**Kick-off: wearable air-driven headpiece with display stand**

A performance artist has ordered a helmet that moves a performer's face with compressed air, on cues from the audience. Between shows it stands in a museum on a likeness of the artist's head, which we also supply. We build one.

**On the performer**
- Head: 157 mm wide, 183 mm long, crown 128 mm above the eyes. Nostrils are 48 mm and the mouth line 72 mm below the eyes.
- Seven separate motions: nose up 12 mm or more; each mouth corner back 12 mm and up 12 mm or more; each ear flapped 8 mm or more.
- Skin resists with up to 0.3 kg at each tool. No tool may load the skin with more than 20 N or move faster than 100 mm/s.
- A mouth tool must come free if the performer jerks away. A stop or power cut must slacken everything.
- Worn mass 2 kg at most. Nothing may pass under the chin. Expect sweat.
- A microphone at the right cheek, and a gas burner as a crest: a dummy, without gas or spark.

**On display**
- Within 500 x 500 mm and 950 mm high, 12 kg at most in all.
- It must not topple when a visitor pushes the top with 15 N.
- The helmet must part from the stand without tools.

**Services**
- 6 bar air from the venue. The existing control cabinet has eight switched 24 V outputs, fused at 2 A in all.

**Money and shop**
- Aim for 15,000 euros, parts and labour.
- We build stage machinery to order. We can't pay for hardened press tools, and nobody here beats sheet metal by hand.

---

## What seven pulls on a face ask for

The skin asks for only 3 N at each tool, but 20 N is the ceiling. The drive must therefore be weak by nature and go slack when its supply stops. Small geared motors would fit, but a gear train can hold the skin after a power cut, and seven motors add mass to a 2 kg helmet. Air cylinders drive each tool directly and let go when vented.

Bore follows from the hardest axis, the lift of a mouth corner, which needs about 9.6 N (worked out below). A 6 mm bore with a 4 mm rod gives 1.57 N per bar, so with 0.6 bar lost to the seals it needs 6.7 bar, more than the venue has. A 16 mm bore at 1.5 bar, the least that the valves accept, already pulls about 28 N. A 10 mm bore gives 6.3 to 6.6 N per bar. All seven cylinders come from one 10 mm pen series in three versions, which keeps the buying cheap.

## A cap that carries everything

Nine brackets must stand on the cap, with only 7.5 mm between its inner face and the head. A plastic or aluminium cap with screwed brackets would put screw heads and backing plates into that space. A 1.2 mm stainless 304 cap lets every bracket be welded on from outside. The brackets are 3 mm laser-cut 304. Most find their place by two small tabs in drilled holes; the nose bracket uses two pins.

The cap is half an ellipsoid, 174 mm wide and 200 mm long, on a short skirt. With no panel beater in the shop, it is drawn in two steps over soft tools of cast zinc, trimmed and drilled. Tubes of 5 x 0.5 mm cover its cut edges.

Three 8 mm foam pads rest on the head. Squeezed to 7.5 mm, they fit the ordered size: 2 x (87 - 1.2 - 7.5) = 157 mm wide, and likewise 183 mm long and 128 mm high. Two webbing straps run from above the ears to a buckle under the back of the skull, so the chin stays free.

## Lifting a corner that is also being pulled

Each mouth corner has two motions, so one cylinder must carry the other. The upright lift cylinder sits beside the temple and raises an 8 mm drop rod. The level mouth cylinder is clamped to the rod's lower end.

Hanging the mouth cylinder on the lift's own 4 mm piston rod would save parts, but that rod would then take all the side load. Instead the drop rod runs in two PTFE-lined bushes, 57 mm apart. As worn, the mouth axis lies about 121 mm below the lower bush. A mouth pull of 8.9 N then loads the bushes with 19 and 28 N. At a friction of 0.1 that costs 4.7 N. With 1.9 N of weight and 3 N of skin, the lift needs about 9.6 N.

At 2 bar the lift would deliver (2 - 0.6) x 6.6 = 9.2 N, which leaves no margin. At 2.4 bar it delivers 11.9 N.

A milled aluminium slide block joins piston rod and drop rod. Its fork rides on the pillar between the tower plates, 35 mm from the drop rod, and stops the mouth unit from turning. The 8.2 mm slot on the 8 mm pillar lets a hook 112 mm out wander by about 0.2/35 x 112 = 0.6 mm. Height and aim are set by slackening one pinch screw.

## A mouth hook that lets go

A shear pin would need replacing in mid-show, and a friction snap changes as it wears. A magnet resets itself. An 8 x 4 mm magnet sits in a cup on the piston rod and holds a steel keeper across 0.45 mm of air, with an estimated 18.7 N.

The keeper's 12 mm flange lies on the cup's rim, and the lip pulls 2 mm off the axis. The hook therefore tips off at 18.7 x 6/(6 + 2) = 14 N. That is above the mouth cylinder's stalled pull of 12.7 N and below 20 N. A pull straight across, 14 mm above the rim, frees it from 18.7 x 6/14 = 8 N. Cup and keeper are turned from 430, which is magnetic and resists sweat. The gap matters, so each pair is pulled on a gauge and lapped to its force.

## Nose and ears

The nose cylinder stands upright in front of the brow and draws up a fork of two 2 mm wires with silicone tips. A hexagon rod keeps the fork square to the face. The bracket has a 13 mm slot: forward for display, back for wearing. If the fork is blocked on its way down, the cylinder pushes with 2.4 x 7.85 = 18.8 N. At 42 mm from the weld, that gives 18.8 x 42/15 = 53 MPa across the bracket's pin holes.

Each ear has a 15 mm stroke cylinder behind it, which pushes a padded finger at up to 2 x 7.85 = 15.7 N. The finger's screw sets its reach.

## Air that stays gentle

The valves stand on the base, because on the head they would add mass. A service unit gives 2.4 bar. Five small regulators hold the working strokes of nose, mouths and ears to 2 bar. Regulating their return strokes as well would take five more, so those stay at 2.4 bar as drawn, which is too near the limit for nose and mouths.

A 0.15 mm orifice in the fitting at each cylinder port slows the motion. Only mouths and lifts need it so fine, but with one size none can be mixed up. It sits at the cylinder, so the air leaving the cylinder also brakes a tool that slips. A dump valve vents all seven cylinders. Seven valves and the dump valve at 1 W each take 8/24 = 0.33 A.

## Crest, microphone and stand

The dummy burner is turned from aluminium and stands on a 3 x 28 mm steel strip. A 15 N push at its top, 211 mm above the strip's flare, bends the strip to 15 x 211/42 = 75 MPa. How the 1.2 mm cap bears that at the weld must still be worked out. The microphone rides on a bent 3 mm wire clamped to the pillar on the audience's right.

The head is printed hollow in amber resin, since a mould for one cast would cost more labour. Its face isn't yet shown to be the artist's; a scan must settle that before printing. A 30 mm steel post carries it on a 450 x 5 mm steel disc. The disc weighs 6.2 kg; at 10 mm it would reach 12.5 kg and break the mass limit.

Three hand screws catch the cap on the display head, two behind and one in front. Each passes a 9 mm hole in the cap and stands with its 8 mm shoulder on a brass insert, glued into a boss of the print, so it can't pull the cap out of shape. Whichever way the crest is pushed, one of them lies at least 60 mm from the axis on which the helmet would turn. Even alone it would bear 4.5/0.060 = 75 N. That bends its 3.8 mm neck to 75 x 8.4/5.4 = 117 MPa, where 303 yields at 190 MPa, and presses on the resin with about 9 MPa. The screws stay with the stand when the helmet is worn.

## Tubes, assembly and service

Fourteen 4 mm tubes hang in free loops, so the lifts can rise. They pull out of push-in fittings. The microphone and igniter leads end in sockets at the nape, where the stand's leads plug in.

Brackets are welded and the cap polished before pads and straps go in. The bush seats are reamed in line after welding, so that the rods run freely. Then come bushes, pillars, lifts, mouth units, ears, nose, crest and microphone. The mouth cylinders come off by their clamp screws, the others by their rod thread and neck nut.

## Check against the brief

- **Motions:** 14 mm for the nose, up to 15 mm up for each mouth corner and about 10 mm for the ears, as set for wearing. To be tested on the performer. Back is missed: worn, the mouth cylinders point 67° in from straight ahead, so 15 mm of pull gives 15 x cos 67° = 5.9 mm back, of 12. The towers must move, or the artist be asked whether a slanting pull will do.
- **0.3 kg at each tool:** met. After seal losses, nose and mouths pull 8.9 N and the ears push 11 N; the lifts have 11.9 N for 9.6 N.
- **20 N on the skin:** not safely met. The slackening strokes of nose and mouths come nearest, with 2.4 x 7.85 = 18.8 N if something blocks them; at 2.6 bar they would push 20.4 N, and the relief valve opens only at 3 bar, or 23.6 N. These three need 2 bar regulators too, which aren't in the model yet. The lifts keep (2.4 - 0.6) x 6.6 = 11.9 N and act across the magnetic coupling, which tips first.
- **100 mm/s:** 34 to 45 mm/s estimated for each cylinder, to be tested. A mouth hook that runs forward and down at once makes about 45 x 1.41 = 64 mm/s; with 0.2 mm orifices it would reach 64 x 0.2²/0.15² = 113 mm/s.
- **Release and stop:** to be tested. The 0.15 mm orifices also vent 0.2²/0.15² = 1.8 times slower than 0.2 mm ones, so the time until every tool is slack must be measured too.
- **Worn mass:** about 1.75 kg estimated, to be weighed.
- **Chin free:** met, with straps behind the skull. Their grip is to be tested.
- **Sweat:** to be tested. Stainless steel and closed-cell foam suit it, but the mouth and microphone clamps are bare aluminium and the bushes tinned steel. The clamps must be anodised and the bushes changed for plastic ones that slide as easily, since the lift has little force to spare.
- **Microphone and dummy burner:** burner met, microphone missed: it hangs at the performer's left cheek. Its clamp and a mirrored stalk must go to the other pillar. The burner's hose and igniter leads end at the stand's panel, with no supply behind them.
- **Display size:** met, 450 mm wide over the disc and 827 mm high.
- **Total mass:** about 11.2 kg by the sum of the parts, to be weighed with the catches on.
- **15 N at the top:** met. The stand tips between two feet at 11.2 x 9.81 x 184/827 = 24 N, where 1.5 times the push is usual; a 400 mm disc with its feet 25 mm further in would tip at 9.8 x 9.81 x 163/827 = 19 N. On its pads alone the helmet would shift first: the push turns it with 15 x 0.302 = 4.5 N m, and pad friction holds an estimated 3.3 N m. The three catches bear the full 4.5 N m.
- **Parting without tools:** met. The catches are turned out by hand.
- **Services:** met, with eight outputs, 0.33 A and 2.4 bar.
- **Cost:** not costed; parts and labour must be added up against the 15,000 euros before release. One cylinder series, soft press tools, laser-cut brackets and the printed head serve it.

Weak spots: the nose fork has no release and relies on its regulator. With the mouth pulling 8.9 N, a hook bears only about 4 N from the lift before it tips, and in its own plane as little as (18.7 x 6 - 8.9 x 8)/14 = 2.9 N. Against the skin's 3 N it bears (18.7 x 6 - 3 x 8)/14 = 6.3 N. A change of 0.1 mm in the magnet's gap shifts its hold by an estimated 2.6 N, so the gauge test can't be skipped. There are no position sensors; each axis runs until a buffer or the skin stops it.

Push and speed must be measured at every tool before anyone wears the helmet.

design.py (build123d, millimetres) builds the pieces and their assembly, and ends with product, the parts list, where each made piece names the folder of its shop programs. Part 1 of 3:

FILE: design.py
"""Headpiece: a steel skullcap with seven air cylinders that work a performer's nose, mouth and ears, on its cast display head."""
import math

from build123d import *

# Heights on head and helmet count from the eyes. Left (-1) and right (+1) are as the audience sees them.
SIDES = (-1, 1)
EYE = 480

# ---- Skullcap
CROWN_Y, CROWN_Z = -3, 45  # centre of the dome
SHELL = (87, 100, 92)  # half breadth, half length, height above the centre
SHELL_T, LINER_T = 1.2, 8
RIM_Z, KINK_Y, BROW_SLOPE = 24, -27, 34  # the edge is level behind the temples and climbs to the brow
RIM_D, RIM_WALL = 5, 0.5
BROW_ARCS = [(76, 52), (118, 30)]  # radius and angle, from the middle outward
NAPE_ARCS = [(78, 46), (108, 57)]
BROW_PAD_W, NAPE_PAD_W, CROWN_PAD_W, CROWN_PAD_SAG = 10, 18, 24, 0.6
NAPE_PAD_ARCS = [NAPE_ARCS[0], (NAPE_ARCS[1][0], 17)]  # it ends short of the straps
CROWN_PAD_ARCS = [(73, 40)]
STRAP_W, STRAP_T, STRAP_SLOPE, STRAP_FROM = 20, 1.5, 45, (2, 48)  # from a rivet above each ear down under the back of the skull
STRAP_ARCS, STRAP_RIVET, STRAP_END = [(64, 49), (145, 35), (30, 6)], 5.5, 10  # from the buckle's middle, then straight to the rivet and past it
STRAP_START, BUCKLE_ANGLE, BUCKLE_W, BUCKLE_UNDER, BUCKLE_OVER = 7, 16, 26, 1, 3.5  # degrees from the middle; sizes of the buckle
RIVET_D, RIVET_GRIP, RIVET_HOLE, RIVET_HEAD, WASHER_SAG = 4, 4, 4.1, (7, 2.4), 0.1  # the strap is squeezed between two washers
NAPE_BRACKET, NAPE_BRACKET_Y, NAPE_BRACKET_CORNER, NAPE_SOCKET_X, NAPE_SOCKET_HOLE = (50, 20), 109, 4, 16, 8.2
GROMMET_HOLE, GROMMET_D, GROMMET_LIP, CABLE_PLUG_D, CABLE_PLUG_L, CABLE_PLUG_ON = 9, 12, 1.5, 10, 32, 7
PLATE_T, PLATE_BEND_R, PLATE_CORNER = 3, 3, 2  # all brackets
WELD_GAP = 0.02
TAB_W, TAB_L, TAB_HOLE = 3, 1.5, 4.4  # two tabs on each bracket's foot find it in the shell, and go under the weld
PLATE_TABS, LUG_TABS, MAST_TABS, NAPE_TABS = (-6, 6), (7.5, 16.5), (-9, 9), (-16, 16)

# ---- Air cylinders: all 10 bore of the pen pattern, with neck M8 x 1, rod end M4 and ports M5
BORE, BARREL_D, CAP_FLATS, CAP_D, CAP_L = 10, 11, 12, 15, 13
NECK_D, NECK_L, NECK_HOLE, NECK_NUT_H = 8, 8, 8.6, 4  # the hole leaves room to line a cylinder up before its nut is tightened
ROD_D, ROD_FLATS, ROD_THREAD, ROD_SPARE = 4, 4.2, 15, 5
LIFT_THREAD, LIFT_SPARE, LIFT_ENGAGED = 10, 2, 6  # the lifts' rods are round
SUPPLY_BAR, TOOL_BAR, SEAL_BAR, ORIFICE_D = 2.4, 2, 0.6, 0.15  # lifts and return strokes; working strokes; lost to the seals at most; in each port's fitting
PORT_D, PORT_DEPTH, FRONT_PORT, REAR_CAP_L = 5, 4, 8, 10
CHAMBER_Z, PISTON_L, BUFFER_T, SEAL_AT, ROD_SEAL_Z = 15, 14, 1, (3, 11), 2
PISTON_GLAND, PISTON_CORD, ROD_GLAND, ROD_CORD, ROD_BUSH_WALL = 1.3, 1.5, 1.2, 1.4, 1
STROKE, EAR_STROKE = 25, 15
PLAIN_L, LIFT_L, EAR_L, CLEVIS_L = 71, 66, 55, 11
FITTING_L, FITTING_STUD, ELBOW_OUT, ELBOW_L, COLLAR_L, UNION_L = 14, 3.5, 9, 14, 3, 24
LIFT_SWIVELS, EAR_SWIVEL = {-1: (18, 28), 1: (-4, 12)}, 120  # the elbows, turned by hand
TUBE_D, HOSE_D = 4, 6

# ---- Towers; along a tower, 0 is the drop rod and plus is outward
TOWER_X, TOWER_Y, TOWER_TURN = 129, -50, 17
PLATE_W, PLATE_END, LOWER_Z, UPPER_Z = 20, 11, 39, 96
UPPER_BEND_AT, UPPER_BEND = -48, 45
LIFT_AT, PILLAR_AT, PILLAR_D, PILLAR_WALL, PILLAR_HOLE = -18, -35, 8, 1.3, 5.5
PILLAR_L = UPPER_Z - LOWER_Z - PLATE_T
DROP_D, DROP_PLAY, DROP_L, STUD_D, STUD_L = 8, 0.05, 205, 5, 7
BUSH_SEAT, BUSH_PRESS, BUSH_L, BUSH_FLANGE_D, BUSH_FLANGE_T, SEAT_MOUTH = 10, 0.03, 9.5, 15, 1, 11  # ISO 3547 flanged bush, in a 10 H7 seat
SLIDE_FROM, SLIDE_W, SLIDE_H, SLIDE_SLIT, PINCH_AT, PINCH_SINK = -24, 16, 16, 1, 7, 3.2
FORK_H, FORK_SLOT, FORK_PAST, FORK_ROOM, FORK_LEAD = 8, 8.2, 3, 0.5, 0.5  # the block's fork rides on the pillar and holds the mouth unit's aim
LIFT_TIP = -(NECK_L + LIFT_SPARE + STROKE + LIFT_THREAD)
SLIDE_Z = UPPER_Z + PLATE_T + LIFT_TIP + LIFT_ENGAGED - SLIDE_H
SLIDE_BORE, SLIT_FROM = DROP_D - 0.03, -10  # the slit runs on past the bore, so that the jaws can close
SLIDE_THREAD, SLIDE_DRILLED, SLIDE_LEAD, PINCH_HEAD, BLOCK_CORNER = 8, 11, 0.5, 6, 1.5
STUD_RELIEF, STUD_RELIEF_D = 1.5, 3.8

# ---- Mouth units
MOUTH_Z, MOUTH_AIM, GRIP_AT = -55, {-1: 35, 1: 45}, 34  # aim: in from straight ahead, set by hand
BLOCK_W, BLOCK_T, BLOCK_H, BLOCK_GAP, BLOCK_SCREW_AT, BLOCK_SHOULDER = 24, 12, 13, 0.6, 8.4, 4
BLOCK_THREAD, BLOCK_DRILLED = 8, 10
CUP_D, CUP_L, CUP_SHANK_D, CUP_ENGAGED, CUP_SHOULDER = 12, 21, 7, 10, 14
MAGNET_D, MAGNET_L, MAGNET_SEAT, MAGNET_GAP = 8, 4, 8.1, 0.05
MAGNET_SINK = 0.4  # the magnet lies this far under the cone: the air gap sets the force at which the hook lets go
SEAT_D, SEAT_DEPTH, SEAT_PLAY, KEEPER_T = 10.6, 3, 0.05, 1.5  # a shallow cone, off which the keeper tips in any direction
CUP_FLOOR = CUP_L - SEAT_DEPTH - MAGNET_SINK - MAGNET_L
HOOK_D, HOOK_R, HOOK_ROLL = 3, 4.5, 30
HOOK_CRANK, HOOK_SHANK, HOOK_LEAN, HOOK_LEG, HOOK_RAKE, LIP_AT = 5, 16.5, 10, 18, 10, 10  # the shank stands aside, so that the lip pulls near the axis
KEY_REACH, KEY_DEPTH, KEY_GROOVE, KEY_SLOT, KEY_ROOM = 5.7, 2, 3.1, 3.2, 0.1  # the hook's tail lies across the keeper and keys it in the cup's rim
SLEEVE_D, SLEEVE_FROM = 6.5, 4.5
SOFT_GRIP = 0.3  # by which silicone caps are smaller than what they are pushed on, and webbing is squeezed

# ---- Nose unit
NOSE_Y, NOSE_Z, NOSE_DRAWN_IN = -133, 50, 20
NOSE_PAD_D, NOSE_TAIL_W, NOSE_FLAT, NOSE_SLOPE, NOSE_LAP = 24, 16, 24, 58, 6
NOSE_SLOT = 13  # the cylinder slides back in it until the tips lie under the nostrils
NOSE_PIN_D, NOSE_PIN_Y = 3, 4  # two holes through tail and shell take locating pins, and are then plug-welded
STEM_D, STEM_L, STEM_HOLE, STEM_DEPTH, STEM_THREAD, STEM_DRILLED, STEM_ENGAGED = 6, 30, 4.1, 8, 14.5, 17, 8
PRONG_D, PRONG_R, PRONG_DROP, PRONG_SPLAY, PRONG_SPREAD, PRONG_HOOK, PRONG_RISE = 2, 3, 23, 17, 9, 17, 4
TIP_D, TIP_DEPTH = 11, 6
PRONG_HEAD_D, PRONG_HEAD_L = 3.5, 1.5  # each tip snaps over a head

# ---- Ear units
EAR_LUG_AT, EAR_TOE, EAR_DIP, EAR_PORT_RISE = (87, 60, 26), 15, 15, 40  # depth and aim
LUG_R, LUG_FOOT = 9, (4, 20)
LINK_L, LINK_W, LINK_T, LINK_DROP, LINK_ENGAGED = 12, 8, 5, 48, 12
FINGER_W, FINGER_T, FINGER_UP, FINGER_DOWN, FINGER_IN, FINGER_LEAN, FINGER_HOLE = 6, 2, 7, 17, 16, 28, 3.2
PAD_L, PAD_WALL = 8, 1.2
FINGER_SCREW_D, FINGER_SCREW_L, FINGER_OUT = 3, 25, 4  # screwed out of the link, it sets the finger up to 11 further toward the ear

# ---- Crown burner, an inert copy
MAST_W, MAST_Y, MAST_TOP, MAST_SCREW_Z, MAST_SCREW_X = 28, -39, 229, 217, 8
MAST_FLARE, MAST_FLARE_H = 3, 7
HOLDER_D, HOLDER_Z, HOLDER_H, HOLDER_FLAT, HOLDER_BORE, HOLDER_DEPTH, HOLDER_SCREW = 32, 209, 30, 11, 12, 13, 23
BURNER_Y = MAST_Y + HOLDER_FLAT
THROAT_D, THROAT_L, RIB_COUNT, RIB_PITCH, RIB_GROOVE, RIB_DEPTH, CONE_D = 18, 27, 4, 9, 3, 2.5, 20
NOZZLE_D, NOZZLE_WALL, NOZZLE_L, SPIGOT_L, NOZZLE_SCREW_Z, GAS_Z, GAS_TURN, GAS_BORE = 28, 4, 45, 10, 5, 20, 45, 6
NOZZLE_Z = HOLDER_Z + HOLDER_H + THROAT_L + RIB_COUNT * RIB_PITCH
HOLDER_STEP, HOLDER_THREAD, HOLDER_DRILLED = MAST_TOP - HOLDER_Z + 1, 8, 10.5
PLUG_D, PLUG_L, SPIGOT_D = HOLDER_BORE - 0.1, HOLDER_DEPTH - 1, NOZZLE_D - 2 * NOZZLE_WALL - 0.2
CONE_TOP = THROAT_L + RIB_COUNT * RIB_PITCH
NOZZLE_SCREWS = (180, 270, 90)  # igniter, earth tag, back
MIXER_D, MIXER_DEPTH, NOZZLE_LEAD, AIR_D, AIR_Z, AIR_TURNS = 7, 44, 0.5, 8, 30, (-45, 135)
VENT_D, VENT_Z, THROAT_GROOVE_Z, THROAT_GROOVE, THROAT_GROOVE_DEPTH = 4, 17, 6, 1.5, 0.5
TAG_T, ELECTRODE_OUT, ELECTRODE_L = 1, 3, 43

# ---- Microphone
CLAMP_W, CLAMP_L, CLAMP_H, CLAMP_EYE, STALK_IN = 14, 25, 8, 8, 9
CLAMP_BORE, CLAMP_MOUTH, CLAMP_SCREW_Y = PILLAR_D + 0.03, PILLAR_D + 1, CLAMP_EYE - CLAMP_L + STALK_IN / 2
STALK_D, STALK_R, STALK_HOLE = 3, 8, 3.1
STALK_WAY = [(0, 0, 0), (0, -15, 0), (-2, -62, -49), (-2, -106, -80), (-6, -113, -115), (-7, -114, -127)]  # from the floor of its hole
STALK_SLEEVE_WALL, STALK_SLEEVE_L, STALK_SLEEVE_AT = 1, 20, 6
MIC_LEAD_D, MIC_LEAD_AT = 1.5, 2.6  # the lead runs beside the stalk
MIC_D, MIC_L, MIC_TAIL_D, MIC_TAIL_L, MIC_SOCKET = 12, 36, 7, 12, 7
MIC_RIBS, MIC_RIB_PITCH, MIC_RIB_DEPTH, MIC_STUD_D = 7, 1.8, 0.3, 2.5

# ---- Display head
HEAD_WALL, LINER_SQUEEZE = 5, 0.5
SKULL = tuple(v - SHELL_T - LINER_T + LINER_SQUEEZE for v in SHELL)
FACE_ROWS = [  # z, front, back, half width, fullness of the front (2 is an ellipse)
    (-136, -45, 50, 20, 1.8), (-122, -52, 50, 24, 1.8), (-118, -70, 50, 29, 1.8), (-115, -85, 50, 34, 1.9),
    (-111, -92, 50, 40, 1.9), (-103, -95, 52, 47, 1.9), (-88, -94, 55, 55, 1.9), (-70, -96, 60, 61, 1.9),
    (-50, -94, 66, 67, 2), (-30, -90, 74, 72, 2.4), (-12, -89, 82, 74, 2.6), (4, -91, 86, 74, 2.6),
    (18, -94, 88, 74.5, 2.5), (32, CROWN_Y - SKULL[1], CROWN_Y + SKULL[1], 76.5, 2.2),
    (CROWN_Z, CROWN_Y - SKULL[1], CROWN_Y + SKULL[1], SKULL[0], 2)]
NECK = (-55, 66, 62.5, 1.9)  # front, back, half width, fullness
NECK_CUT = [(-70, -140), (5, -101), (80, -88)]  # y and z of the arc on which the cast ends
NOSE_ROWS = [  # z, height above the face, half width
    (-54, 0, 10), (-50, 4, 9), (-47, 12, 10), (-43, 19, 12), (-37, 22, 13), (-28, 20, 12.5), (-16, 15, 11), (-4, 8, 10), (5, 2.5, 9), (14, 0, 10)]
RELIEF = [  # x, z, half width, half height, height, slope, droop, edge (1 soft, 2 firm); mirrored where x isn't 0
    (27, 15, 23, 6.5, 4.5, 0.08, 0.012, 1),  # brow
    (28, 0, 19, 11, -10, 0, 0, 1.3),  # eye socket
    (17, 1, 6, 8, -4, 0, 0, 1),  # inner corner of the eye
    (32, -1.5, 13, 7.5, 7, 0, 0, 1.3),  # closed lid
    (32, -5.5, 13, 1.3, -1.6, 0.03, -0.016, 1),  # line of the lashes
    (31, 6, 13, 1.5, -1.2, 0, 0.016, 1),  # fold of the lid
    (30, -14, 14, 2, -1.2, -0.15, -0.016, 1),  # fold under the eye
    (48, -22, 16, 12, 5, 0.25, 0, 1),  # cheekbone
    (31, -41, 12, 13, 3.5, -0.6, 0, 1),  # cheek
    (48, -56, 11, 18, -4, 0, 0, 1),  # hollow of the cheek
    (26, -56, 7, 4.5, -2, -1.3, 0.03, 1),  # fold from nose to mouth
    (14.5, -42, 6, 6.5, 8, 0, 0, 1.6),  # wing of the nose
    (9, -48, 4, 2.2, -4, 0, 0, 1.3),  # nostril
    (0, -62, 22, 10, 3.5, 0, 0.004, 1),  # upper jaw
    (0, -59, 3.2, 7, -1.5, 0, 0, 1),  # philtrum
    (0, -68, 21, 3.6, 4, 0, 0.004, 1.4),  # upper lip
    (0, -72, 26, 1.4, -3, 0, 0.001, 1.4),  # line of the mouth
    (0, -77.5, 20, 4.8, 6, 0, -0.004, 1.4),  # lower lip
    (27, -73, 4, 4, -2, 0, 0, 1),  # corner of the mouth
    (0, -88, 19, 4, -2.5, 0, 0.01, 1),  # fold over the chin
    (0, -102, 20, 10, 4.5, 0, 0, 1.3),  # chin
    (0, 30, 40, 1.8, -0.6, 0, 0.002, 1), (0, 37, 38, 1.8, -0.6, 0, 0.002, 1)]  # furrows of the forehead
EAR_AT, EAR_FLARE, EAR_LEAN, EAR_RADIUS, EAR_SECTIONS = (79, 2, -11), 27, 10, 20, 36
EAR_OUTLINE = [(-13, 2), (-13, 16), (-7, 25), (4, 27), (14, 21), (17, 8), (14, -7), (8, -19), (1, -29), (-7, -29), (-11, -20), (-12, -9)]
EAR_RINGS = [  # scale and height of the contours: root, helix, antihelix, concha
    (0.62, -17), (0.66, -11), (0.78, -6), (0.95, -2.5), (1, 0), (0.96, 2), (0.88, 2.6),
    (0.8, 1.4), (0.74, 0), (0.66, 0.3), (0.57, 1), (0.48, -0.6), (0.38, -2), (0.25, -2.6)]
DRAIN_D, DRAIN_X = 6, 38
CATCHES = [(-60, 60, 1), (60, 60, 1), (-35, 95, -1)]  # x, z, and 1 behind or -1 in front: hand screws that hold the helmet on the display head
CATCH_HOLE, CATCH_D, CATCH_L, CATCH_KNOB = 9, 8, 9.3, (16, 12)  # the shoulder is longer than the gap, so that the shell isn't squeezed
CATCH_IN, CATCH_INSERT_D, CATCH_INSERT_L, CATCH_GLUE = 9, 9, 9, 0.05  # the inserts lie so far under the shell's outside, just below the head's skin

# ---- Stand
POST_D, POST_WALL, POST_Y, POST_BORE, POST_TOP = 30, 1.5, 10, 30.2, -60
SOCKET_D, SOCKET_L, SOCKET_ROOF, SOCKET_SCREW_Z, SOCKET_GLUE, SOCKET_VENT = 44, 58, 6, 7, 0.2, 20
FOOT_D, FOOT_H, FOOT_CIRCLE, FOOT_COUNT, BASE_D, BASE_T = 20, 3, 213, 6, 450, 5
BASE_TOP = FOOT_H + BASE_T
POST_L = EYE + POST_TOP - BASE_TOP
FLANGE_D, FLANGE_T, FLANGE_H, FLANGE_HOLE_XY, FLANGE_SCREW_Z = 70, 7, 40, 20, (15, 32)
MANIFOLD, MANIFOLD_X, MANIFOLD_HOLE_Y = (64, 96, 16), 122, 41
SUPPLY_X, GLAND_X, GLAND_L, DEEP_PORT = 14, -18, 8, 5
VALVE, VALVE_PITCH, VALVE_PORT_X, REGULATOR_L = (44, 15, 26), 16, 10, 26
VALVE_SCREW_Y, VALVE_THREAD, BLANK_T = 4, 7, 3
STATIONS = [(k - 1.5) * VALVE_PITCH for k in range(4)]
VALVE_HOLES = [(0, end * VALVE_SCREW_Y) for end in SIDES]
SERVICE_Y, SERVICE_HOLE_X, SERVICE_FOOT_T, SERVICE_PORT_X, SERVICE_PORT_Z, SERVICE_INLET_Y = 95, 30, 3, 18, 62, 48
PANEL_Y, PANEL_W, PANEL_H, PANEL_FOOT, PANEL_HOLE_X, PANEL_HOLE_Y, PANEL_PORT_Z = 165, 100, 38, 26, 35, 17, 24
PANEL_PORTS = {"gas": (36, 5), "microphone": (13, 8), "coils": (-10, 12), "igniter": (-34, 8)}  # x and thread
PANEL_SOCKET_THREAD, PANEL_SOCKET_L, PANEL_SOCKET_OUT = 10, 12, 12
TIE_PAD, TIE_PAD_H, TIE_BORE, TIE_W, TIE_T = 19, 3.5, 5.6, 2.5, 1
TIE_Z, TIE_PLACES = TIE_PAD_H + TIE_BORE / 2, [(-70, 112), (60, 118), (-66, 137)]  # left coils, right coils and microphone, igniter
FLANGE_HOLES = [(x * FLANGE_HOLE_XY, y * FLANGE_HOLE_XY) for x in SIDES for y in SIDES]
MANIFOLD_HOLES = [(side * MANIFOLD_X, end * MANIFOLD_HOLE_Y) for side in SIDES for end in SIDES]
SERVICE_HOLES = [(side * SERVICE_HOLE_X, SERVICE_Y) for side in SIDES]
PANEL_HOLES = [(side * PANEL_HOLE_X, PANEL_Y - PANEL_HOLE_Y) for side in SIDES]

# ---- Standard parts
CAP_HEADS = {3: (5.5, 3, 2.5), 4: (7, 4, 3), 5: (8.5, 5, 4)}  # ISO 4762: head across, high, key
BUTTON_HEADS = {3: (5.7, 1.65, 2), 4: (7.6, 2.2, 2.5)}  # ISO 7380
SET_KEYS = {3: 1.5, 4: 2, 5: 2.5}  # ISO 4026
NUT_H = 2.4  # ISO 4032 M3
WASHERS = {3: (3.2, 7, 0.5), 4: (4.3, 9, 0.8)}  # ISO 7089: bore, outside, thickness
CLEAR = {3: 3.4, 4: 4.5, 5: 5.5}
UP, DOWN = (Align.CENTER, Align.CENTER, Align.MIN), (Align.CENTER, Align.CENTER, Align.MAX)


# ================================================================ helpers
def sin(degrees):
    return math.sin(math.radians(degrees))


def cos(degrees):
    return math.cos(math.radians(degrees))


def turned(*outline):
    """A solid of revolution about z from (radius, z) corners."""
    with BuildPart() as part:
        with BuildSketch(Plane.XZ):
            Polygon(*outline, align=None)
        revolve(axis=Axis.Z)
    return part.part


def peg(d, at, along, length):
    """A round bar or hole from a point along a direction."""
    return Solid.make_cylinder(d / 2, length, Plane(origin=at, z_dir=along))


def drilled(d, at, along, depth):
    """A blind hole with a drill's point."""
    return Plane(origin=at, z_dir=along).location * turned((0, 0), (d / 2, 0), (d / 2, depth), (0, depth + 0.3 * d))


def tap_drill(d):
    return {3: 2.5, 4: 3.3, 5: 4.2, 8: 7, 12: 11}[d]


def tapped(d, at, along, thread, depth):
    """A blind tapped hole: the thread at its major diameter, then the tap drill."""
    core = tap_drill(d) / 2
    return Plane(origin=at, z_dir=along).location * turned((0, 0), (d / 2, 0), (d / 2, thread), (core, thread), (core, depth), (0, depth + 0.6 * core))


def hexagon(flats, z, height, turn=0):
    with BuildPart() as part:
        with BuildSketch(Plane.XY.offset(z)):
            RegularPolygon(flats / 2, 6, major_radius=False, rotation=turn)
        extrude(amount=height)
    return part.part


def wire_along(path, d, bore=0):
    """Round wire or tube along a path."""
    with BuildPart() as part:
        with BuildSketch(Plane(origin=path @ 0, z_dir=path % 0)):
            Circle(d / 2)
            if bore:
                Circle(bore / 2, mode=Mode.SUBTRACT)
        sweep(path=path)
    return part.part


def facing(at, along):
    return Plane(origin=at, z_dir=along).location


def bent_path(corners, radius):
    with BuildLine() as line:
        FilletPolyline(*corners, radius=radius)
    return line.wire()


def bow(arcs):
    """All arcs of a symmetric bow, from one end to the other."""
    (radius, angle), *outer = arcs
    return [*outer[::-1], (radius, 2 * angle), *outer]


def bow_start(arcs):
    """Where a bow begins whose middle lies at the origin and which opens toward +y, and its heading there."""
    x = y = heading = 0
    for radius, angle in arcs:
        x, y, heading = x + radius * (sin(heading + angle) - sin(heading)), y + radius * (cos(heading) - cos(heading + angle)), heading + angle
    return Vector(-x, y), Vector(cos(heading), -sin(heading))


def bow_path(arcs):
    at, heading = bow_start(arcs)
    with BuildLine() as line:
        for radius, angle in bow(arcs):
            arc = JernArc(at, heading, radius, angle)
            at, heading = arc @ 1, arc % 1
    return line.wire()


def to_shell(start, way, inset=0):
    """How far a straight line runs from start until it crosses the shell's outside, or a face inset from it."""
    def inside(run):
        p = Vector(start) + Vector(way) * run
        return sum((v / (half - inset)) ** 2 for v, half in zip((p.X, p.Y - CROWN_Y, max(p.Z - CROWN_Z, 0)), SHELL)) < 1

    near = next(run for run in range(300) if inside(run + 1) != inside(0))
    step = 1
    for _ in range(16):
        step /= 2
        near += step * (inside(near + step) == inside(0))
    return near


def foot_on_shell(place, way, stations, faces=(0, PLATE_T)):
    """The points at which a flat bracket, run from each station along way, butts on the shell."""
    along = Plane(place).from_local_coords(way) - place.position
    return [Vector(at) + Vector(way) * (min(to_shell(Plane(place).from_local_coords((*at, z)), along) for z in faces) - WELD_GAP) for at in stations]


def tab_roots(place, stations):
    """Where the tabs of a flat bracket, whose foot looks to -y, enter the shell."""
    return foot_on_shell(place, (0, -1, 0), [(x, 0) for x in stations], faces=[PLATE_T / 2])


def tabs(place, stations):
    with BuildSketch() as sketch:
        with Locations(*tab_roots(place, stations)):
            Rectangle(TAB_W, 2 * TAB_L)
    return sketch.sketch


def shell_normal(at):
    return Vector(*(v / half ** 2 for v, half in zip((at.X, at.Y - CROWN_Y, max(at.Z - CROWN_Z, 0)), SHELL))).normalized()


def sided(side, origin, x_dir, z_dir):
    """A place on the right, or its mirror image on the left."""
    origin, x_dir, z_dir = (Vector(side * Vector(v).X, Vector(v).Y, Vector(v).Z) for v in (origin, x_dir, z_dir))
    return Plane(origin, x_dir, z_dir).location


def tower_place(side):
    return sided(side, (TOWER_X, TOWER_Y, 0), (cos(TOWER_TURN), -sin(TOWER_TURN), 0), (0, 0, 1))


def ear_place(side):
    """On the back of the ear lug: x up, z along the cylinder toward its tail, and side * y outward."""
    tail = Vector(-sin(EAR_TOE) * cos(EAR_DIP), cos(EAR_TOE) * cos(EAR_DIP), sin(EAR_DIP))
    return sided(side, EAR_LUG_AT, Vector(cos(EAR_TOE), sin(EAR_TOE), 0).cross(tail), tail)


def angle_outline(flat, angle, leg):
    """The side view of a bracket: flat from x = 0 toward +x, then bent up by angle."""
    with BuildSketch() as side:
        with BuildLine():
            corner = flat + (PLATE_BEND_R + PLATE_T) * sin(angle / 2) / cos(angle / 2)
            run = corner - flat + leg
            FilletPolyline((0, 0), (corner, 0), (corner + run * cos(angle), run * sin(angle)), radius=PLATE_BEND_R + PLATE_T)
            inner = corner - PLATE_T * sin(angle / 2) / cos(angle / 2)
            tip = (corner + run * cos(angle) - PLATE_T * sin(angle), run * sin(angle) + PLATE_T * cos(angle))
            FilletPolyline((0, PLATE_T), (inner, PLATE_T), tip, radius=PLATE_BEND_R)
            Line((0, 0), (0, PLATE_T))
            Line(tip, (corner + run * cos(angle), run * sin(angle)))
        make_face()
    return side.sketch


# ================================================================ skullcap
def dome(inset, down_to=RIM_Z - 10):
    """The shell's form, or one inset from it: half an ellipsoid on an upright skirt."""
    half, long, high = (v - inset for v in SHELL)
    with BuildPart() as part:
        with BuildSketch(Plane.XZ):
            with BuildLine():
                Polyline((0, high), (0, down_to - CROWN_Z), (half, down_to - CROWN_Z), (half, 0))
                EllipticalCenterArc((0, 0), half, high, start_angle=0, arc_size=90)
            make_face()
        revolve(axis=Axis.Z)
    return part.part.rotate(Axis.Z, 90).transform_geometry(Matrix([[1, 0, 0, 0], [0, long / half, 0, 0], [0, 0, 1, 0]]))


def below_edge():
    """What is trimmed off the shell, about the dome's centre."""
    y, z, reach = KINK_Y - CROWN_Y, RIM_Z - CROWN_Z, 150
    with BuildPart() as part:
        with BuildSketch(Plane.YZ):
            Polygon((y, z), (y - reach * cos(BROW_SLOPE), z + reach * sin(BROW_SLOPE)), (-reach, -reach), (reach, -reach), (reach, z), align=None)
        extrude(amount=reach, both=True)
    return part.part


def rivet_place(side):
    """On the shell's outside, z outward."""
    at = Vector(side * to_shell((0, *STRAP_FROM), (1, 0, 0)), *STRAP_FROM)
    return facing(at, shell_normal(at))


def catch_places():
    """Where the catches pass the shell's outside, z outward."""
    spots = [Vector(x, back * to_shell((x, 0, z), (0, back, 0)), z) for x, z, back in CATCHES]
    return [facing(spot, shell_normal(spot)) for spot in spots]


def shell_holes():
    """Diameter, mouth and inward direction of the holes for tabs, locating pins, rivets and catches, about the dome's centre."""
    feet = [(MAST_PLACE, MAST_TABS), (NAPE_BRACKET_PLACE, NAPE_TABS)]
    for side in SIDES:
        feet += [(tower_place(side) * plate * Rot(0, 0, -90), PLATE_TABS) for plate in (Pos(0, 0, LOWER_Z), Pos(0, 0, UPPER_Z) * UPPER_LEG)] + [(lug_place(side), LUG_TABS)]
    holes = [(TAB_HOLE, (place * Pos(root) * Pos(0, 0, PLATE_T / 2)).position, -Plane(place).y_dir) for place, stations in feet for root in tab_roots(place, stations)]
    holes += [(NOSE_PIN_D, (NOSE_BRACKET_PLACE * pin * Pos(0, 0, -PLATE_T / 2)).position, -Plane(NOSE_BRACKET_PLACE * pin).z_dir) for pin in nose_pins()]
    holes += [(RIVET_HOLE, place.position, -Plane(place).z_dir) for place in map(rivet_place, SIDES)]
    holes += [(CATCH_HOLE, place.position, -Plane(place).z_dir) for place in catch_places()]
    return [(d, at - Vector(0, CROWN_Y, CROWN_Z), along) for d, at, along in holes]


def make_shell():
    with BuildPart() as part:
        add(dome(0))
        add(dome(SHELL_T, RIM_Z - 12), mode=Mode.SUBTRACT)
        add(below_edge(), mode=Mode.SUBTRACT)
        add([peg(d, at - along * d, along, 2 * d) for d, at, along in shell_holes()], mode=Mode.SUBTRACT)
    return part.part


def make_brow_rim():
    with BuildPart() as part:
        add(wire_along(bow_path(BROW_ARCS), RIM_D, RIM_D - 2 * RIM_WALL))
    return part.part


def make_nape_rim():
    with BuildPart() as part:
        add(wire_along(bow_path(NAPE_ARCS), RIM_D, RIM_D - 2 * RIM_WALL))
    return part.part


def band(arcs, thickness, width):
    """A strip bent round a bow: the arcs are its inner face, the middle of its outer face stands on the origin."""
    inner = Pos(0, thickness) * bow_path(arcs)
    outer = bow_path([(radius + thickness, angle) for radius, angle in arcs])
    with BuildPart() as part:
        with BuildSketch():
            with BuildLine():
                add([inner, outer])
                Line(inner @ 0, outer @ 0)
                Line(inner @ 1, outer @ 1)
            make_face()
        extrude(amount=width, dir=(0, 0, 1))
    return part.part


def pad_arcs(rim):
    return [(radius - SHELL_T / 2 - LINER_T, angle) for radius, angle in rim]


def make_brow_pad():
    return band(pad_arcs(BROW_ARCS), LINER_T, BROW_PAD_W)


def make_nape_pad():
    return band(pad_arcs(NAPE_PAD_ARCS), LINER_T, NAPE_PAD_W)


def make_crown_pad():
    return band(CROWN_PAD_ARCS, LINER_T, CROWN_PAD_W)


def strap_arcs():
    """The inner face of one strap, from its end in the buckle on."""
    (radius, angle), *others = STRAP_ARCS
    return [(radius, angle - STRAP_START), *others]


def strap_path(out=0):
    """The strap's inner face, or a line so far outside it, about the centre of the buckle's curve; the back is toward -y."""
    at, heading = Vector(sin(STRAP_START), -cos(STRAP_START)) * (STRAP_ARCS[0][0] + out), Vector(cos(STRAP_START), sin(STRAP_START))
    with BuildLine() as line:
        for radius, angle in strap_arcs():
            arc = JernArc(at, heading, radius + out, angle)
            at, heading = arc @ 1, arc % 1
        Line(at, at + heading * (STRAP_RIVET + STRAP_END))
    return line.wire()


def strap_eye():
    return strap_path() @ 1 - Vector(0, STRAP_END)


def make_nape_strap():  # turned over for the other side
    inner, outer, eye = strap_path(), strap_path(STRAP_T), strap_eye()
    with BuildPart() as part:
        with BuildSketch():
            with BuildLine():
                add([inner, outer])
                Line(inner @ 0, outer @ 0)
                Line(inner @ 1, outer @ 1)
            make_face()
        extrude(amount=STRAP_W / 2, both=True)
        add(peg(RIVET_HOLE, eye - Vector(1, 0), (1, 0, 0), STRAP_T + 2), mode=Mode.SUBTRACT)
    return part.part


def make_strap_buckle():  # its prongs and the straps' free tails are left out
    radius = STRAP_ARCS[0][0]
    with BuildPart() as part:
        with BuildSketch(Plane.XZ.rotated((0, 0, -90 - BUCKLE_ANGLE))):
            with Locations((radius - BUCKLE_UNDER, 0)):
                RectangleRounded(BUCKLE_UNDER + STRAP_T + BUCKLE_OVER, BUCKLE_W, 1.5, align=(Align.MIN, Align.CENTER))
        revolve(axis=Axis.Z, revolution_arc=2 * BUCKLE_ANGLE)
        for start in (-90 - BUCKLE_ANGLE - 1, -90 + STRAP_START):
            with BuildSketch(Plane.XZ.rotated((0, 0, start))):
                with Locations((radius + STRAP_T / 2, 0)):
                    Rectangle(STRAP_T - SOFT_GRIP, STRAP_W)
            revolve(axis=Axis.Z, revolution_arc=BUCKLE_ANGLE + 1 - STRAP_START, mode=Mode.SUBTRACT)
    return part.part


NAPE_BRACKET_PLACE = Pos(0, NAPE_BRACKET_Y, CROWN_Z)
NAPE_BRACKET_HOLES = [(-NAPE_SOCKET_X, 0, NAPE_SOCKET_HOLE), (0, 0, GROMMET_HOLE), (NAPE_SOCKET_X, 0, NAPE_SOCKET_HOLE)]  # igniter, gas hose, microphone


def nape_bracket_outline():
    x, y = (size / 2 for size in NAPE_BRACKET)
    foot, ears = foot_on_shell(NAPE_BRACKET_PLACE, (0, -1, 0), [(-x, 0), (0, 0), (x, 0)]), tabs(NAPE_BRACKET_PLACE, NAPE_TABS)
    with BuildSketch() as outline:
        with BuildLine():
            FilletPolyline(foot[0], (-x, y), (x, y), foot[2], radius=NAPE_BRACKET_CORNER)
            ThreePointArc(*foot)
        make_face()
        add(ears)
    return outline.sketch


def make_nape_bracket():  # the helmet's leads end in its sockets
    outline = nape_bracket_outline()
    with BuildPart() as part:
        extrude(outline, amount=PLATE_T, dir=(0, 0, 1))
        for x, y, d in NAPE_BRACKET_HOLES:
            with Locations((x, y)):
                Hole(d / 2)
    return part.part


def make_hose_grommet():
    bore, waist, r, top = HOSE_D / 2, GROMMET_HOLE / 2, GROMMET_D / 2, PLATE_T + GROMMET_LIP
    with BuildPart() as part:
        add(turned((bore, -GROMMET_LIP), (r - 1, -GROMMET_LIP), (r, 0), (waist, 0), (waist, PLATE_T), (r, PLATE_T), (r - 1, top), (bore, top)))
    return part.part


def make_cable_plug():  # its coupling nut is drawn in one with it
    r, thread = CABLE_PLUG_D / 2, PANEL_PORTS["igniter"][1] / 2
    with BuildPart() as part:
        add(turned((thread, 0), (r, 0), (r, 10), (r - 1, 10), (r - 1, 11), (r - 0.5, 11), (r - 0.5, 23), (r - 2, CABLE_PLUG_L), (0, CABLE_PLUG_L), (0, CABLE_PLUG_ON), (thread, CABLE_PLUG_ON)))
    return part.part


# ================================================================ towers
def plate_tabs(foot):
    with BuildSketch() as sketch:
        with Locations(*((foot[0][0], y) for y in PLATE_TABS)):
            Rectangle(2 * TAB_L, TAB_W)
    return sketch.sketch


def plate_outline(foot):
    """A tower plate from its outer end to the three points of its foot, and its tabs."""
    ears = plate_tabs(foot)
    with BuildSketch() as outline:
        with BuildLine():
            FilletPolyline(foot[0], (PLATE_END, -PLATE_W / 2), (PLATE_END, PLATE_W / 2), foot[2], radius=PLATE_CORNER)
            ThreePointArc(*foot)
        make_face()
        add(ears)
    return outline.sketch


def even_foot(place):
    """A foot that suits both towers, so that left and right plates are alike."""
    front, middle, back = foot_on_shell(place, (-1, 0, 0), [(0, y) for y in (-PLATE_W / 2, 0, PLATE_W / 2)])
    corner = max(front.X, back.X)
    return [(corner, -PLATE_W / 2), (middle.X, 0), (corner, PLATE_W / 2)]


def lower_foot():
    return even_foot(tower_place(1) * Pos(0, 0, LOWER_Z))


UPPER_LEG = Pos(UPPER_BEND_AT, 0, -PLATE_BEND_R) * Rot(0, -UPPER_BEND, 0) * Pos(0, 0, PLATE_BEND_R)  # underside, where the bend ends


def upper_foot():
    return even_foot(tower_place(1) * Pos(0, 0, UPPER_Z) * UPPER_LEG)


def make_lower_plate():
    with BuildPart() as part:
        extrude(plate_outline(lower_foot()), amount=PLATE_T, dir=(0, 0, 1))
        with Locations((0, 0, PLATE_T)):
            CounterSinkHole(BUSH_SEAT / 2, SEAT_MOUTH / 2, PLATE_T, 90)
        with Locations((PILLAR_AT, 0)):
            Hole(PILLAR_HOLE / 2)
    return part.part


def make_upper_plate():
    foot = upper_foot()
    ears = plate_tabs(foot)
    with BuildPart() as part:
        with BuildSketch(Plane((PLATE_END, 0, PLATE_T), (-1, 0, 0), (0, -1, 0))):
            add(angle_outline(PLATE_END - UPPER_BEND_AT, UPPER_BEND, TAB_L + 1 - foot[0][0]))
        extrude(amount=PLATE_W / 2, both=True)
        fillet(part.edges().filter_by(Axis.Z).group_by(Axis.X)[-1], PLATE_CORNER)
        with BuildSketch(Plane(UPPER_LEG)):
            with BuildLine():
                ThreePointArc(*foot)
                Polyline(foot[2], (foot[0][0], PLATE_W), (foot[0][0] - 3, PLATE_W), (foot[0][0] - 3, -PLATE_W), (foot[0][0], -PLATE_W), foot[0])
            make_face()
            add(ears, mode=Mode.SUBTRACT)
        extrude(amount=2 * PLATE_T, both=True, mode=Mode.SUBTRACT)
        with Locations((0, 0, PLATE_T)):
            CounterSinkHole(BUSH_SEAT / 2, SEAT_MOUTH / 2, PLATE_T, 90)
        for at, d in ((LIFT_AT, NECK_HOLE), (PILLAR_AT, PILLAR_HOLE)):
            with Locations((at, 0)):
                Hole(d / 2)
    return part.part


def make_pillar():
    with BuildPart() as part:
        Cylinder(PILLAR_D / 2, PILLAR_L, align=UP)
        Hole(PILLAR_D / 2 - PILLAR_WALL)
    return part.part


def make_guide_bush():  # the flange's underside is z = 0
    seat, bore, flange, end = (BUSH_SEAT + BUSH_PRESS) / 2, DROP_D / 2, BUSH_FLANGE_D / 2, BUSH_FLANGE_T - BUSH_L
    with BuildPart() as part:
        add(turned((bore + 0.3, end), (seat - 0.3, end), (seat, end + 0.6), (seat, 0), (flange, 0), (flange, BUSH_FLANGE_T), (bore + 0.8, BUSH_FLANGE_T), (bore, BUSH_FLANGE_T - 0.8), (bore, end + 0.3)))
    return part.part


def slide_outline():
    tip = PILLAR_AT - FORK_PAST
    with BuildSketch() as outline:
        with Locations(((tip + PLATE_END) / 2, 0)):
            RectangleRounded(PLATE_END - tip, SLIDE_W, BLOCK_CORNER)
        with Locations((PILLAR_AT + FORK_ROOM - FORK_SLOT / 2, 0)):
            SlotCenterToCenter(FORK_SLOT, FORK_SLOT, mode=Mode.SUBTRACT)
        chamfer(vertices().group_by(Axis.X)[0].filter_by_position(Axis.Y, -FORK_SLOT / 2 - 0.1, FORK_SLOT / 2 + 0.1), FORK_LEAD)
    return outline.sketch


def make_slide_block():
    with BuildPart() as part:
        extrude(slide_outline(), amount=SLIDE_H)
        with Locations((SLIDE_FROM, 0)):  # room for the microphone's clamp under the fork
            Box(SLIDE_FROM - PILLAR_AT + FORK_PAST, SLIDE_W, SLIDE_H - FORK_H, align=(Align.MAX, Align.CENTER, Align.MIN), mode=Mode.SUBTRACT)
        with Locations((0, 0, SLIDE_H)):
            CounterSinkHole(SLIDE_BORE / 2, DROP_D / 2 + SLIDE_LEAD, SLIDE_H, 90)
        add(tapped(ROD_D, (LIFT_AT, 0, SLIDE_H), (0, 0, -1), SLIDE_THREAD, SLIDE_DRILLED), mode=Mode.SUBTRACT)
        for d, depth in ((PINCH_HEAD, PINCH_SINK), (CLEAR[3], SLIDE_W / 2), (3, SLIDE_W)):  # pinch screw
            add(peg(d, (PINCH_AT, SLIDE_W / 2, SLIDE_H / 2), (0, -1, 0), depth), mode=Mode.SUBTRACT)
        with Locations((SLIT_FROM, 0)):
            Box(PLATE_END - SLIT_FROM, SLIDE_SLIT, SLIDE_H, align=(Align.MIN, Align.CENTER, Align.MIN), mode=Mode.SUBTRACT)
    return part.part


def make_drop_rod():
    r, stud, relief = (DROP_D - DROP_PLAY) / 2, STUD_D / 2, STUD_RELIEF_D / 2
    with BuildPart() as part:
        add(turned((0, -STUD_L), (stud - 0.6, -STUD_L), (stud, 0.6 - STUD_L), (stud, -STUD_RELIEF), (relief, -STUD_RELIEF), (relief, 0), (r - 0.4, 0), (r, 0.4),
                   (r, DROP_L - 0.5), (r - 0.5, DROP_L), (0, DROP_L)))
    return part.part


# ================================================================ mouth units
def block_half(corner):
    """Half of the split clamp: the barrel runs along z, the half lies toward +y."""
    with BuildPart() as part:
        with BuildSketch():
            with Locations((0, BLOCK_GAP / 2)):
                Rectangle(BLOCK_W, BLOCK_H - BLOCK_GAP / 2, align=(Align.CENTER, Align.MIN))
            fillet(vertices().group_by(Axis.Y)[-1], corner)
            Circle(BARREL_D / 2, mode=Mode.SUBTRACT)
        extrude(amount=BLOCK_T / 2, both=True)
    return part.part


def make_mouth_block():
    with BuildPart() as part:
        add(block_half(BLOCK_SHOULDER))
        add(peg(STUD_D, (0, BLOCK_H, 0), (0, -1, 0), BLOCK_H), mode=Mode.SUBTRACT)
        for side in SIDES:
            add(tapped(3, (side * BLOCK_SCREW_AT, BLOCK_GAP / 2, 0), (0, 1, 0), BLOCK_THREAD, BLOCK_DRILLED), mode=Mode.SUBTRACT)
    return part.part


def make_mouth_cap():
    with BuildPart() as part:
        add(block_half(BLOCK_CORNER))
        for side in SIDES:
            add(peg(CLEAR[3], (side * BLOCK_SCREW_AT, 0, 0), (0, 1, 0), BLOCK_H), mode=Mode.SUBTRACT)
    return part.part


def cup_outline():
    """The cup's outside from the rod's end up."""
    r, shank = CUP_D / 2, CUP_SHANK_D / 2
    return [(shank - 0.3, 0), (shank, 0.3), (shank, CUP_ENGAGED), (r, CUP_SHOULDER), (r, CUP_L)]


def make_coupling_cup():
    seat = MAGNET_SEAT / 2
    with BuildPart() as part:
        add(turned((ROD_D / 2, 0), *cup_outline(), (SEAT_D / 2, CUP_L), (seat, CUP_L - SEAT_DEPTH), (seat, CUP_FLOOR), (ROD_D / 2, CUP_FLOOR)))
        with Locations((0, 0, CUP_L)):
            Box(CUP_D, KEY_SLOT, KEY_DEPTH + KEY_ROOM, align=DOWN, mode=Mode.SUBTRACT)
    return part.part


def keeper_cone():
    return [(SEAT_D / 2 - SEAT_PLAY, 0), (MAGNET_SEAT / 2 - SEAT_PLAY, MAGNET_GAP - SEAT_DEPTH)]


def make_coupling_keeper():  # its flange lies on the cup's rim at z = 0
    r = CUP_D / 2
    with BuildPart() as part:
        add(turned((0, KEEPER_T), (r - 0.3, KEEPER_T), (r, KEEPER_T - 0.3), (r, 0), *keeper_cone(), (0, MAGNET_GAP - SEAT_DEPTH)))
        with Locations((0, 0, -KEY_DEPTH)):
            Box(CUP_D, KEY_GROOVE, KEY_DEPTH + KEEPER_T, align=UP, mode=Mode.SUBTRACT)
    return part.part


def hook_way():
    """Tail, shank and leg, about the keeper; the hook opens toward +x."""
    heel = Vector(-HOOK_CRANK, 0, HOOK_D / 2 - KEY_DEPTH)
    knee = heel + Vector(-sin(HOOK_LEAN), 0, cos(HOOK_LEAN)) * HOOK_SHANK
    return [Vector(KEY_REACH, 0, heel.Z), heel, knee, knee + Vector(cos(HOOK_RAKE), 0, -sin(HOOK_RAKE)) * HOOK_LEG]


def lip_seat():
    """The point of the hook's leg on which a lip 10 thick bears."""
    *_, knee, tip = hook_way()
    return knee + (tip - knee).normalized() * LIP_AT


def make_mouth_hook():
    with BuildPart() as part:
        add(wire_along(bent_path(hook_way(), HOOK_R), HOOK_D))
    return part.part


def make_hook_sleeve():
    _, heel, knee, tip = hook_way()
    with BuildPart() as part:
        add(wire_along(bent_path([heel + (knee - heel).normalized() * SLEEVE_FROM, knee, tip], HOOK_R), SLEEVE_D, HOOK_D - SOFT_GRIP))
        with Locations(facing(tip, tip - knee)):
            Sphere(SLEEVE_D / 2, arc_size1=0, align=UP)
    return part.part


# ================================================================ nose unit
NOSE_BRACKET_PLACE = Pos(0, NOSE_Y, NOSE_Z - PLATE_T) * Rot(0, 0, 90)


def nose_way():
    """The middle of the bracket seen from the side: back from the cylinder, up before the rim, and on to lap on the dome."""
    normal = Vector(0, -sin(NOSE_SLOPE), cos(NOSE_SLOPE))
    reach = math.hypot(SHELL[1] * normal.Y, SHELL[2] * normal.Z)
    touch = Vector(0, CROWN_Y + SHELL[1] ** 2 * normal.Y / reach, CROWN_Z + SHELL[2] ** 2 * normal.Z / reach) + normal * (WELD_GAP + PLATE_T / 2)
    touch, slope = Vector(touch.Y - NOSE_Y, 0, touch.Z - NOSE_Z + PLATE_T), Vector(cos(NOSE_SLOPE), 0, sin(NOSE_SLOPE))
    riser = NOSE_FLAT + PLATE_BEND_R + PLATE_T / 2
    return [Vector(0, 0, PLATE_T / 2), Vector(riser, 0, PLATE_T / 2), touch - slope * ((touch.X - riser) / slope.X), touch + slope * NOSE_LAP]


def nose_pins():
    """In the middle of the tail where it touches the dome, z outward."""
    touch = nose_way()[-1] - Vector(cos(NOSE_SLOPE), 0, sin(NOSE_SLOPE)) * NOSE_LAP
    return [facing(touch + Vector(0, side * NOSE_PIN_Y), (-sin(NOSE_SLOPE), 0, cos(NOSE_SLOPE))) for side in SIDES]


def nose_slot():
    with BuildSketch() as slot:
        with Locations((NOSE_SLOT / 2, 0)):
            SlotCenterToCenter(NOSE_SLOT, NECK_HOLE)
    return slot.sketch


def make_nose_bracket():
    path, slot = bent_path(nose_way(), PLATE_BEND_R + PLATE_T / 2), nose_slot()
    with BuildPart() as part:
        with BuildSketch(Plane.YZ):
            Rectangle(NOSE_TAIL_W, PLATE_T, align=(Align.CENTER, Align.MIN))
        sweep(path=path)
        Cylinder(NOSE_PAD_D / 2, PLATE_T, align=UP)
        extrude(slot, amount=PLATE_T, mode=Mode.SUBTRACT)
        with Locations(*nose_pins()):
            Cylinder(NOSE_PIN_D / 2, PLATE_T + 1, mode=Mode.SUBTRACT)
    return part.part


def make_nose_stem():
    r = STEM_D / 2
    with BuildPart() as part:
        add(turned((0, 0), (r - 0.3, 0), (r, 0.3), (r, STEM_L - 0.3), (r - 0.3, STEM_L), (0, STEM_L)))
        add(tapped(ROD_D, (0, 0, STEM_L), (0, 0, -1), STEM_THREAD, STEM_DRILLED), mode=Mode.SUBTRACT)
        add(drilled(STEM_HOLE, (0, 0, 0), (0, 0, 1), STEM_DEPTH), mode=Mode.SUBTRACT)
    return part.part


def prong_way(side):
    """From inside the stem down, out, and back toward the nostril."""
    x, knee = side * (PRONG_D / 2 + 0.01), -PRONG_DROP - PRONG_SPLAY
    return [(x, 0, STEM_DEPTH), (x, 0, -PRONG_DROP), (side * PRONG_SPREAD, 0, knee), (side * PRONG_SPREAD, PRONG_HOOK, knee + PRONG_RISE)]


def prong_end(side):
    *_, knee, end = map(Vector, prong_way(side))
    return facing(end, end - knee)


def make_right_prong():
    with BuildPart() as part:
        add(wire_along(bent_path(prong_way(1), PRONG_R), PRONG_D))
        with Locations(prong_end(1)):
            Cylinder(PRONG_HEAD_D / 2, PRONG_HEAD_L, align=DOWN)
    return part.part


def make_left_prong():
    with BuildPart() as part:
        add(mirror(make_right_prong(), Plane.YZ, mode=Mode.PRIVATE))
    return part.part


def make_nose_tip():
    with BuildPart() as part:
        with Locations((0, 0, TIP_D / 2 - TIP_DEPTH - 1)):
            Sphere(TIP_D / 2)
        Cylinder((PRONG_D - SOFT_GRIP) / 2, TIP_D, align=DOWN, mode=Mode.SUBTRACT)
        Cylinder(PRONG_HEAD_D / 2, PRONG_HEAD_L, align=DOWN, mode=Mode.SUBTRACT)
    return part.part


# ================================================================ ear units
def lug_place(side):
    return ear_place(side) * Pos(0, 0, -PLATE_T / 2) * Rot(90 - side * 90, 0, 0) * Pos(0, 0, -PLATE_T / 2)


def lug_outline():
    low, high = LUG_FOOT
    foot, ears = foot_on_shell(lug_place(1), (0, -1, 0), [(x, 0) for x in (low, (low + high) / 2, high)]), tabs(lug_place(1), LUG_TABS)
    with BuildSketch() as outline:
        with BuildLine():
            ends = []
            for point, turn in ((foot[0], -1), (foot[2], 1)):
                angle = math.degrees(math.atan2(point.Y, point.X) + turn * math.acos(LUG_R / point.length))
                ends.append(Vector(LUG_R * cos(angle), LUG_R * sin(angle)))
                Line(point, ends[-1])
            ThreePointArc(ends[0], foot[1].normalized() * -LUG_R, ends[1])
            ThreePointArc(*foot)
        make_face()
        add(ears)
        Circle(NECK_HOLE / 2, mode=Mode.SUBTRACT)
    return outline.sketch


def make_ear_lug():
    with BuildPart() as part:
        extrude(lug_outline(), amount=PLATE_T, dir=(0, 0, 1))
    return part.part


def make_ear_link():
    with BuildPart() as part:
        with BuildSketch():
            with Locations((LINK_L / 2, 0)):
                SlotCenterToCenter(LINK_L, LINK_W)
            Circle(ROD_D / 2, mode=Mode.SUBTRACT)
            with Locations((LINK_L, 0)):
                Circle(FINGER_SCREW_D / 2, mode=Mode.SUBTRACT)
        extrude(amount=LINK_T)
    return part.part


def make_ear_finger():
    w = FINGER_W / 2
    with BuildPart() as part:
        with BuildSketch():
            Polygon((FINGER_UP, -w), (FINGER_UP, w), (-FINGER_DOWN, w), (-FINGER_DOWN, -FINGER_IN), (FINGER_W - FINGER_DOWN, -FINGER_IN), (FINGER_W - FINGER_DOWN, -w), align=None)
            fillet(vertices(), 0.5)
            Circle(FINGER_HOLE / 2, mode=Mode.SUBTRACT)
        extrude(amount=FINGER_T / 2, both=True)
    return part.part


def make_ear_pad():
    with BuildPart() as part:
        with Locations((0, PAD_L / 2 - PAD_WALL / 2)):
            Box(FINGER_W + 2 * PAD_WALL, PAD_L + PAD_WALL, FINGER_T + 2 * PAD_WALL)
        fillet(part.edges(), PAD_WALL * 0.8)
        Box(FINGER_W - SOFT_GRIP, PAD_L, FINGER_T - SOFT_GRIP, align=(Align.CENTER, Align.MIN, Align.CENTER), mode=Mode.SUBTRACT)
    return part.part


# ================================================================ crown burner
MAST_PLACE = Plane((0, MAST_Y, MAST_SCREW_Z), (1, 0, 0), (0, -1, 0)).location

def make_mast_strip():
    foot, ears = foot_on_shell(MAST_PLACE, (0, -1, 0), [(k * (MAST_W / 2 + MAST_FLARE), 0) for k in (-1, 0, 1)]), tabs(MAST_PLACE, MAST_TABS)
    shoulder = MAST_TOP - MAST_SCREW_Z - MAST_W / 2
    with BuildPart() as part:
        with BuildSketch():
            with BuildLine():
                ThreePointArc(*foot)
                ThreePointArc((-MAST_W / 2, shoulder), (0, shoulder + MAST_W / 2), (MAST_W / 2, shoulder))
                for side, toe in zip(SIDES, foot[::2]):
                    flank = Line((side * MAST_W / 2, shoulder), (side * MAST_W / 2, toe.Y + MAST_FLARE_H))
                    TangentArc(flank @ 1, toe, tangent=(0, -1))
            make_face()
            add(ears)
            with GridLocations(2 * MAST_SCREW_X, 0, 2, 1):
                Circle(CLEAR[3] / 2, mode=Mode.SUBTRACT)
        extrude(amount=PLATE_T, dir=(0, 0, 1))
    return part.part


def make_burner_holder():
    r, bore, floor = HOLDER_D / 2, HOLDER_BORE / 2, HOLDER_H - HOLDER_DEPTH
    with BuildPart() as part:
        add(turned((0, 0), (r - 1, 0), (r, 1), (r, HOLDER_H - 2), (r - 2, HOLDER_H), (bore + 0.5, HOLDER_H), (bore, HOLDER_H - 0.5), (bore, floor), (0, floor)))
        with Locations((0, -HOLDER_FLAT, 0)):
            Box(HOLDER_D, r, HOLDER_STEP, align=(Align.CENTER, Align.MAX, Align.MIN), mode=Mode.SUBTRACT)
        for side in SIDES:
            add(tapped(3, (side * MAST_SCREW_X, -HOLDER_FLAT, MAST_SCREW_Z - HOLDER_Z), (0, 1, 0), HOLDER_THREAD, HOLDER_DRILLED), mode=Mode.SUBTRACT)
        add(peg(4, (0, 0, HOLDER_SCREW), (1, 0, 0), HOLDER_D), mode=Mode.SUBTRACT)
    return part.part


def cone_radius(z):
    return (CONE_D + (NOZZLE_D - CONE_D) * min((z - THROAT_L) / (CONE_TOP - THROAT_L - RIB_PITCH), 1)) / 2


def burner_outline():
    """The burner's outside without its grooves, from the plug up."""
    top = CONE_TOP + SPIGOT_L
    return [(PLUG_D / 2 - 0.5, -PLUG_L), (PLUG_D / 2, 0.5 - PLUG_L), (PLUG_D / 2, 0), (THROAT_D / 2, 0), (THROAT_D / 2, THROAT_L - 6), (CONE_D / 2, THROAT_L),
            (NOZZLE_D / 2, CONE_TOP - RIB_PITCH), (NOZZLE_D / 2, CONE_TOP), (SPIGOT_D / 2, CONE_TOP), (SPIGOT_D / 2, top - 0.5), (SPIGOT_D / 2 - 0.5, top)]


def burner_grooves():
    """Lower edge and root radius of each groove."""
    return [(z, round(cone_radius(z) - RIB_DEPTH, 1)) for z in range(THROAT_L, CONE_TOP, RIB_PITCH)]


def make_burner_body():
    with BuildPart() as part:
        add(turned((GAS_BORE / 2, -PLUG_L), *burner_outline(), (GAS_BORE / 2, CONE_TOP + SPIGOT_L)))
        for z, root in burner_grooves():
            add(turned((root, z), (NOZZLE_D, z), (NOZZLE_D, z + RIB_GROOVE), (root, z + RIB_GROOVE)), mode=Mode.SUBTRACT)
        root, z = THROAT_D / 2 - THROAT_GROOVE_DEPTH, THROAT_GROOVE_Z
        add(turned((root, z), (THROAT_D, z), (THROAT_D, z + THROAT_GROOVE), (root, z + THROAT_GROOVE)), mode=Mode.SUBTRACT)
        add(drilled(MIXER_D, (0, 0, CONE_TOP + SPIGOT_L), (0, 0, -1), MIXER_DEPTH), mode=Mode.SUBTRACT)
        for turn in NOZZLE_SCREWS:
            add(peg(3, (0, 0, CONE_TOP + NOZZLE_SCREW_Z), (cos(turn), sin(turn), 0), NOZZLE_D), mode=Mode.SUBTRACT)
    return part.part


def make_burner_nozzle():
    with BuildPart() as part:
        Cylinder(NOZZLE_D / 2, NOZZLE_L, align=UP)
        Hole(NOZZLE_D / 2 - NOZZLE_WALL)
        chamfer(part.edges().filter_by(GeomType.CIRCLE), NOZZLE_LEAD)
        for turn in AIR_TURNS:
            add([peg(d, (0, 0, z), (cos(turn), sin(turn), 0), NOZZLE_D) for d, z in ((AIR_D, AIR_Z), (VENT_D, VENT_Z))], mode=Mode.SUBTRACT)
        for turn in NOZZLE_SCREWS:
            add(peg(CLEAR[3], (0, 0, NOZZLE_SCREW_Z), (cos(turn), sin(turn), 0), NOZZLE_D), mode=Mode.SUBTRACT)
        add(peg(PORT_D, (0, 0, GAS_Z), (cos(GAS_TURN), sin(GAS_TURN), 0), NOZZLE_D), mode=Mode.SUBTRACT)
    return part.part


def ring_tag(tail):
    with BuildPart() as part:
        with BuildSketch():
            Circle(3.5)
            Rectangle(tail, 4, align=(Align.MIN, Align.CENTER))
            Circle(1.6, mode=Mode.SUBTRACT)
        extrude(amount=TAG_T)
    return part.part


def make_electrode():
    with BuildPart() as part:
        add(ring_tag(14))
        with Locations(Pos(0, 0, ELECTRODE_OUT) * Rot(0, 90, 0)):
            add(turned((0, 10), (2.5, 10), (2.5, 20), (3, 20), (3, 28), (1.8, 29), (1.8, ELECTRODE_L), (0, ELECTRODE_L)))
    return part.part


def make_earth_tag():
    with BuildPart() as part:
        add(ring_tag(8))
        add(peg(3, (5, 0, 1.5), (1, 0, 0), 5))
    return part.part


# ================================================================ microphone
def clamp_outline():
    with BuildSketch() as outline:
        with Locations((0, CLAMP_EYE - CLAMP_L / 2)):
            RectangleRounded(CLAMP_W, CLAMP_L, BLOCK_CORNER)
    return outline.sketch
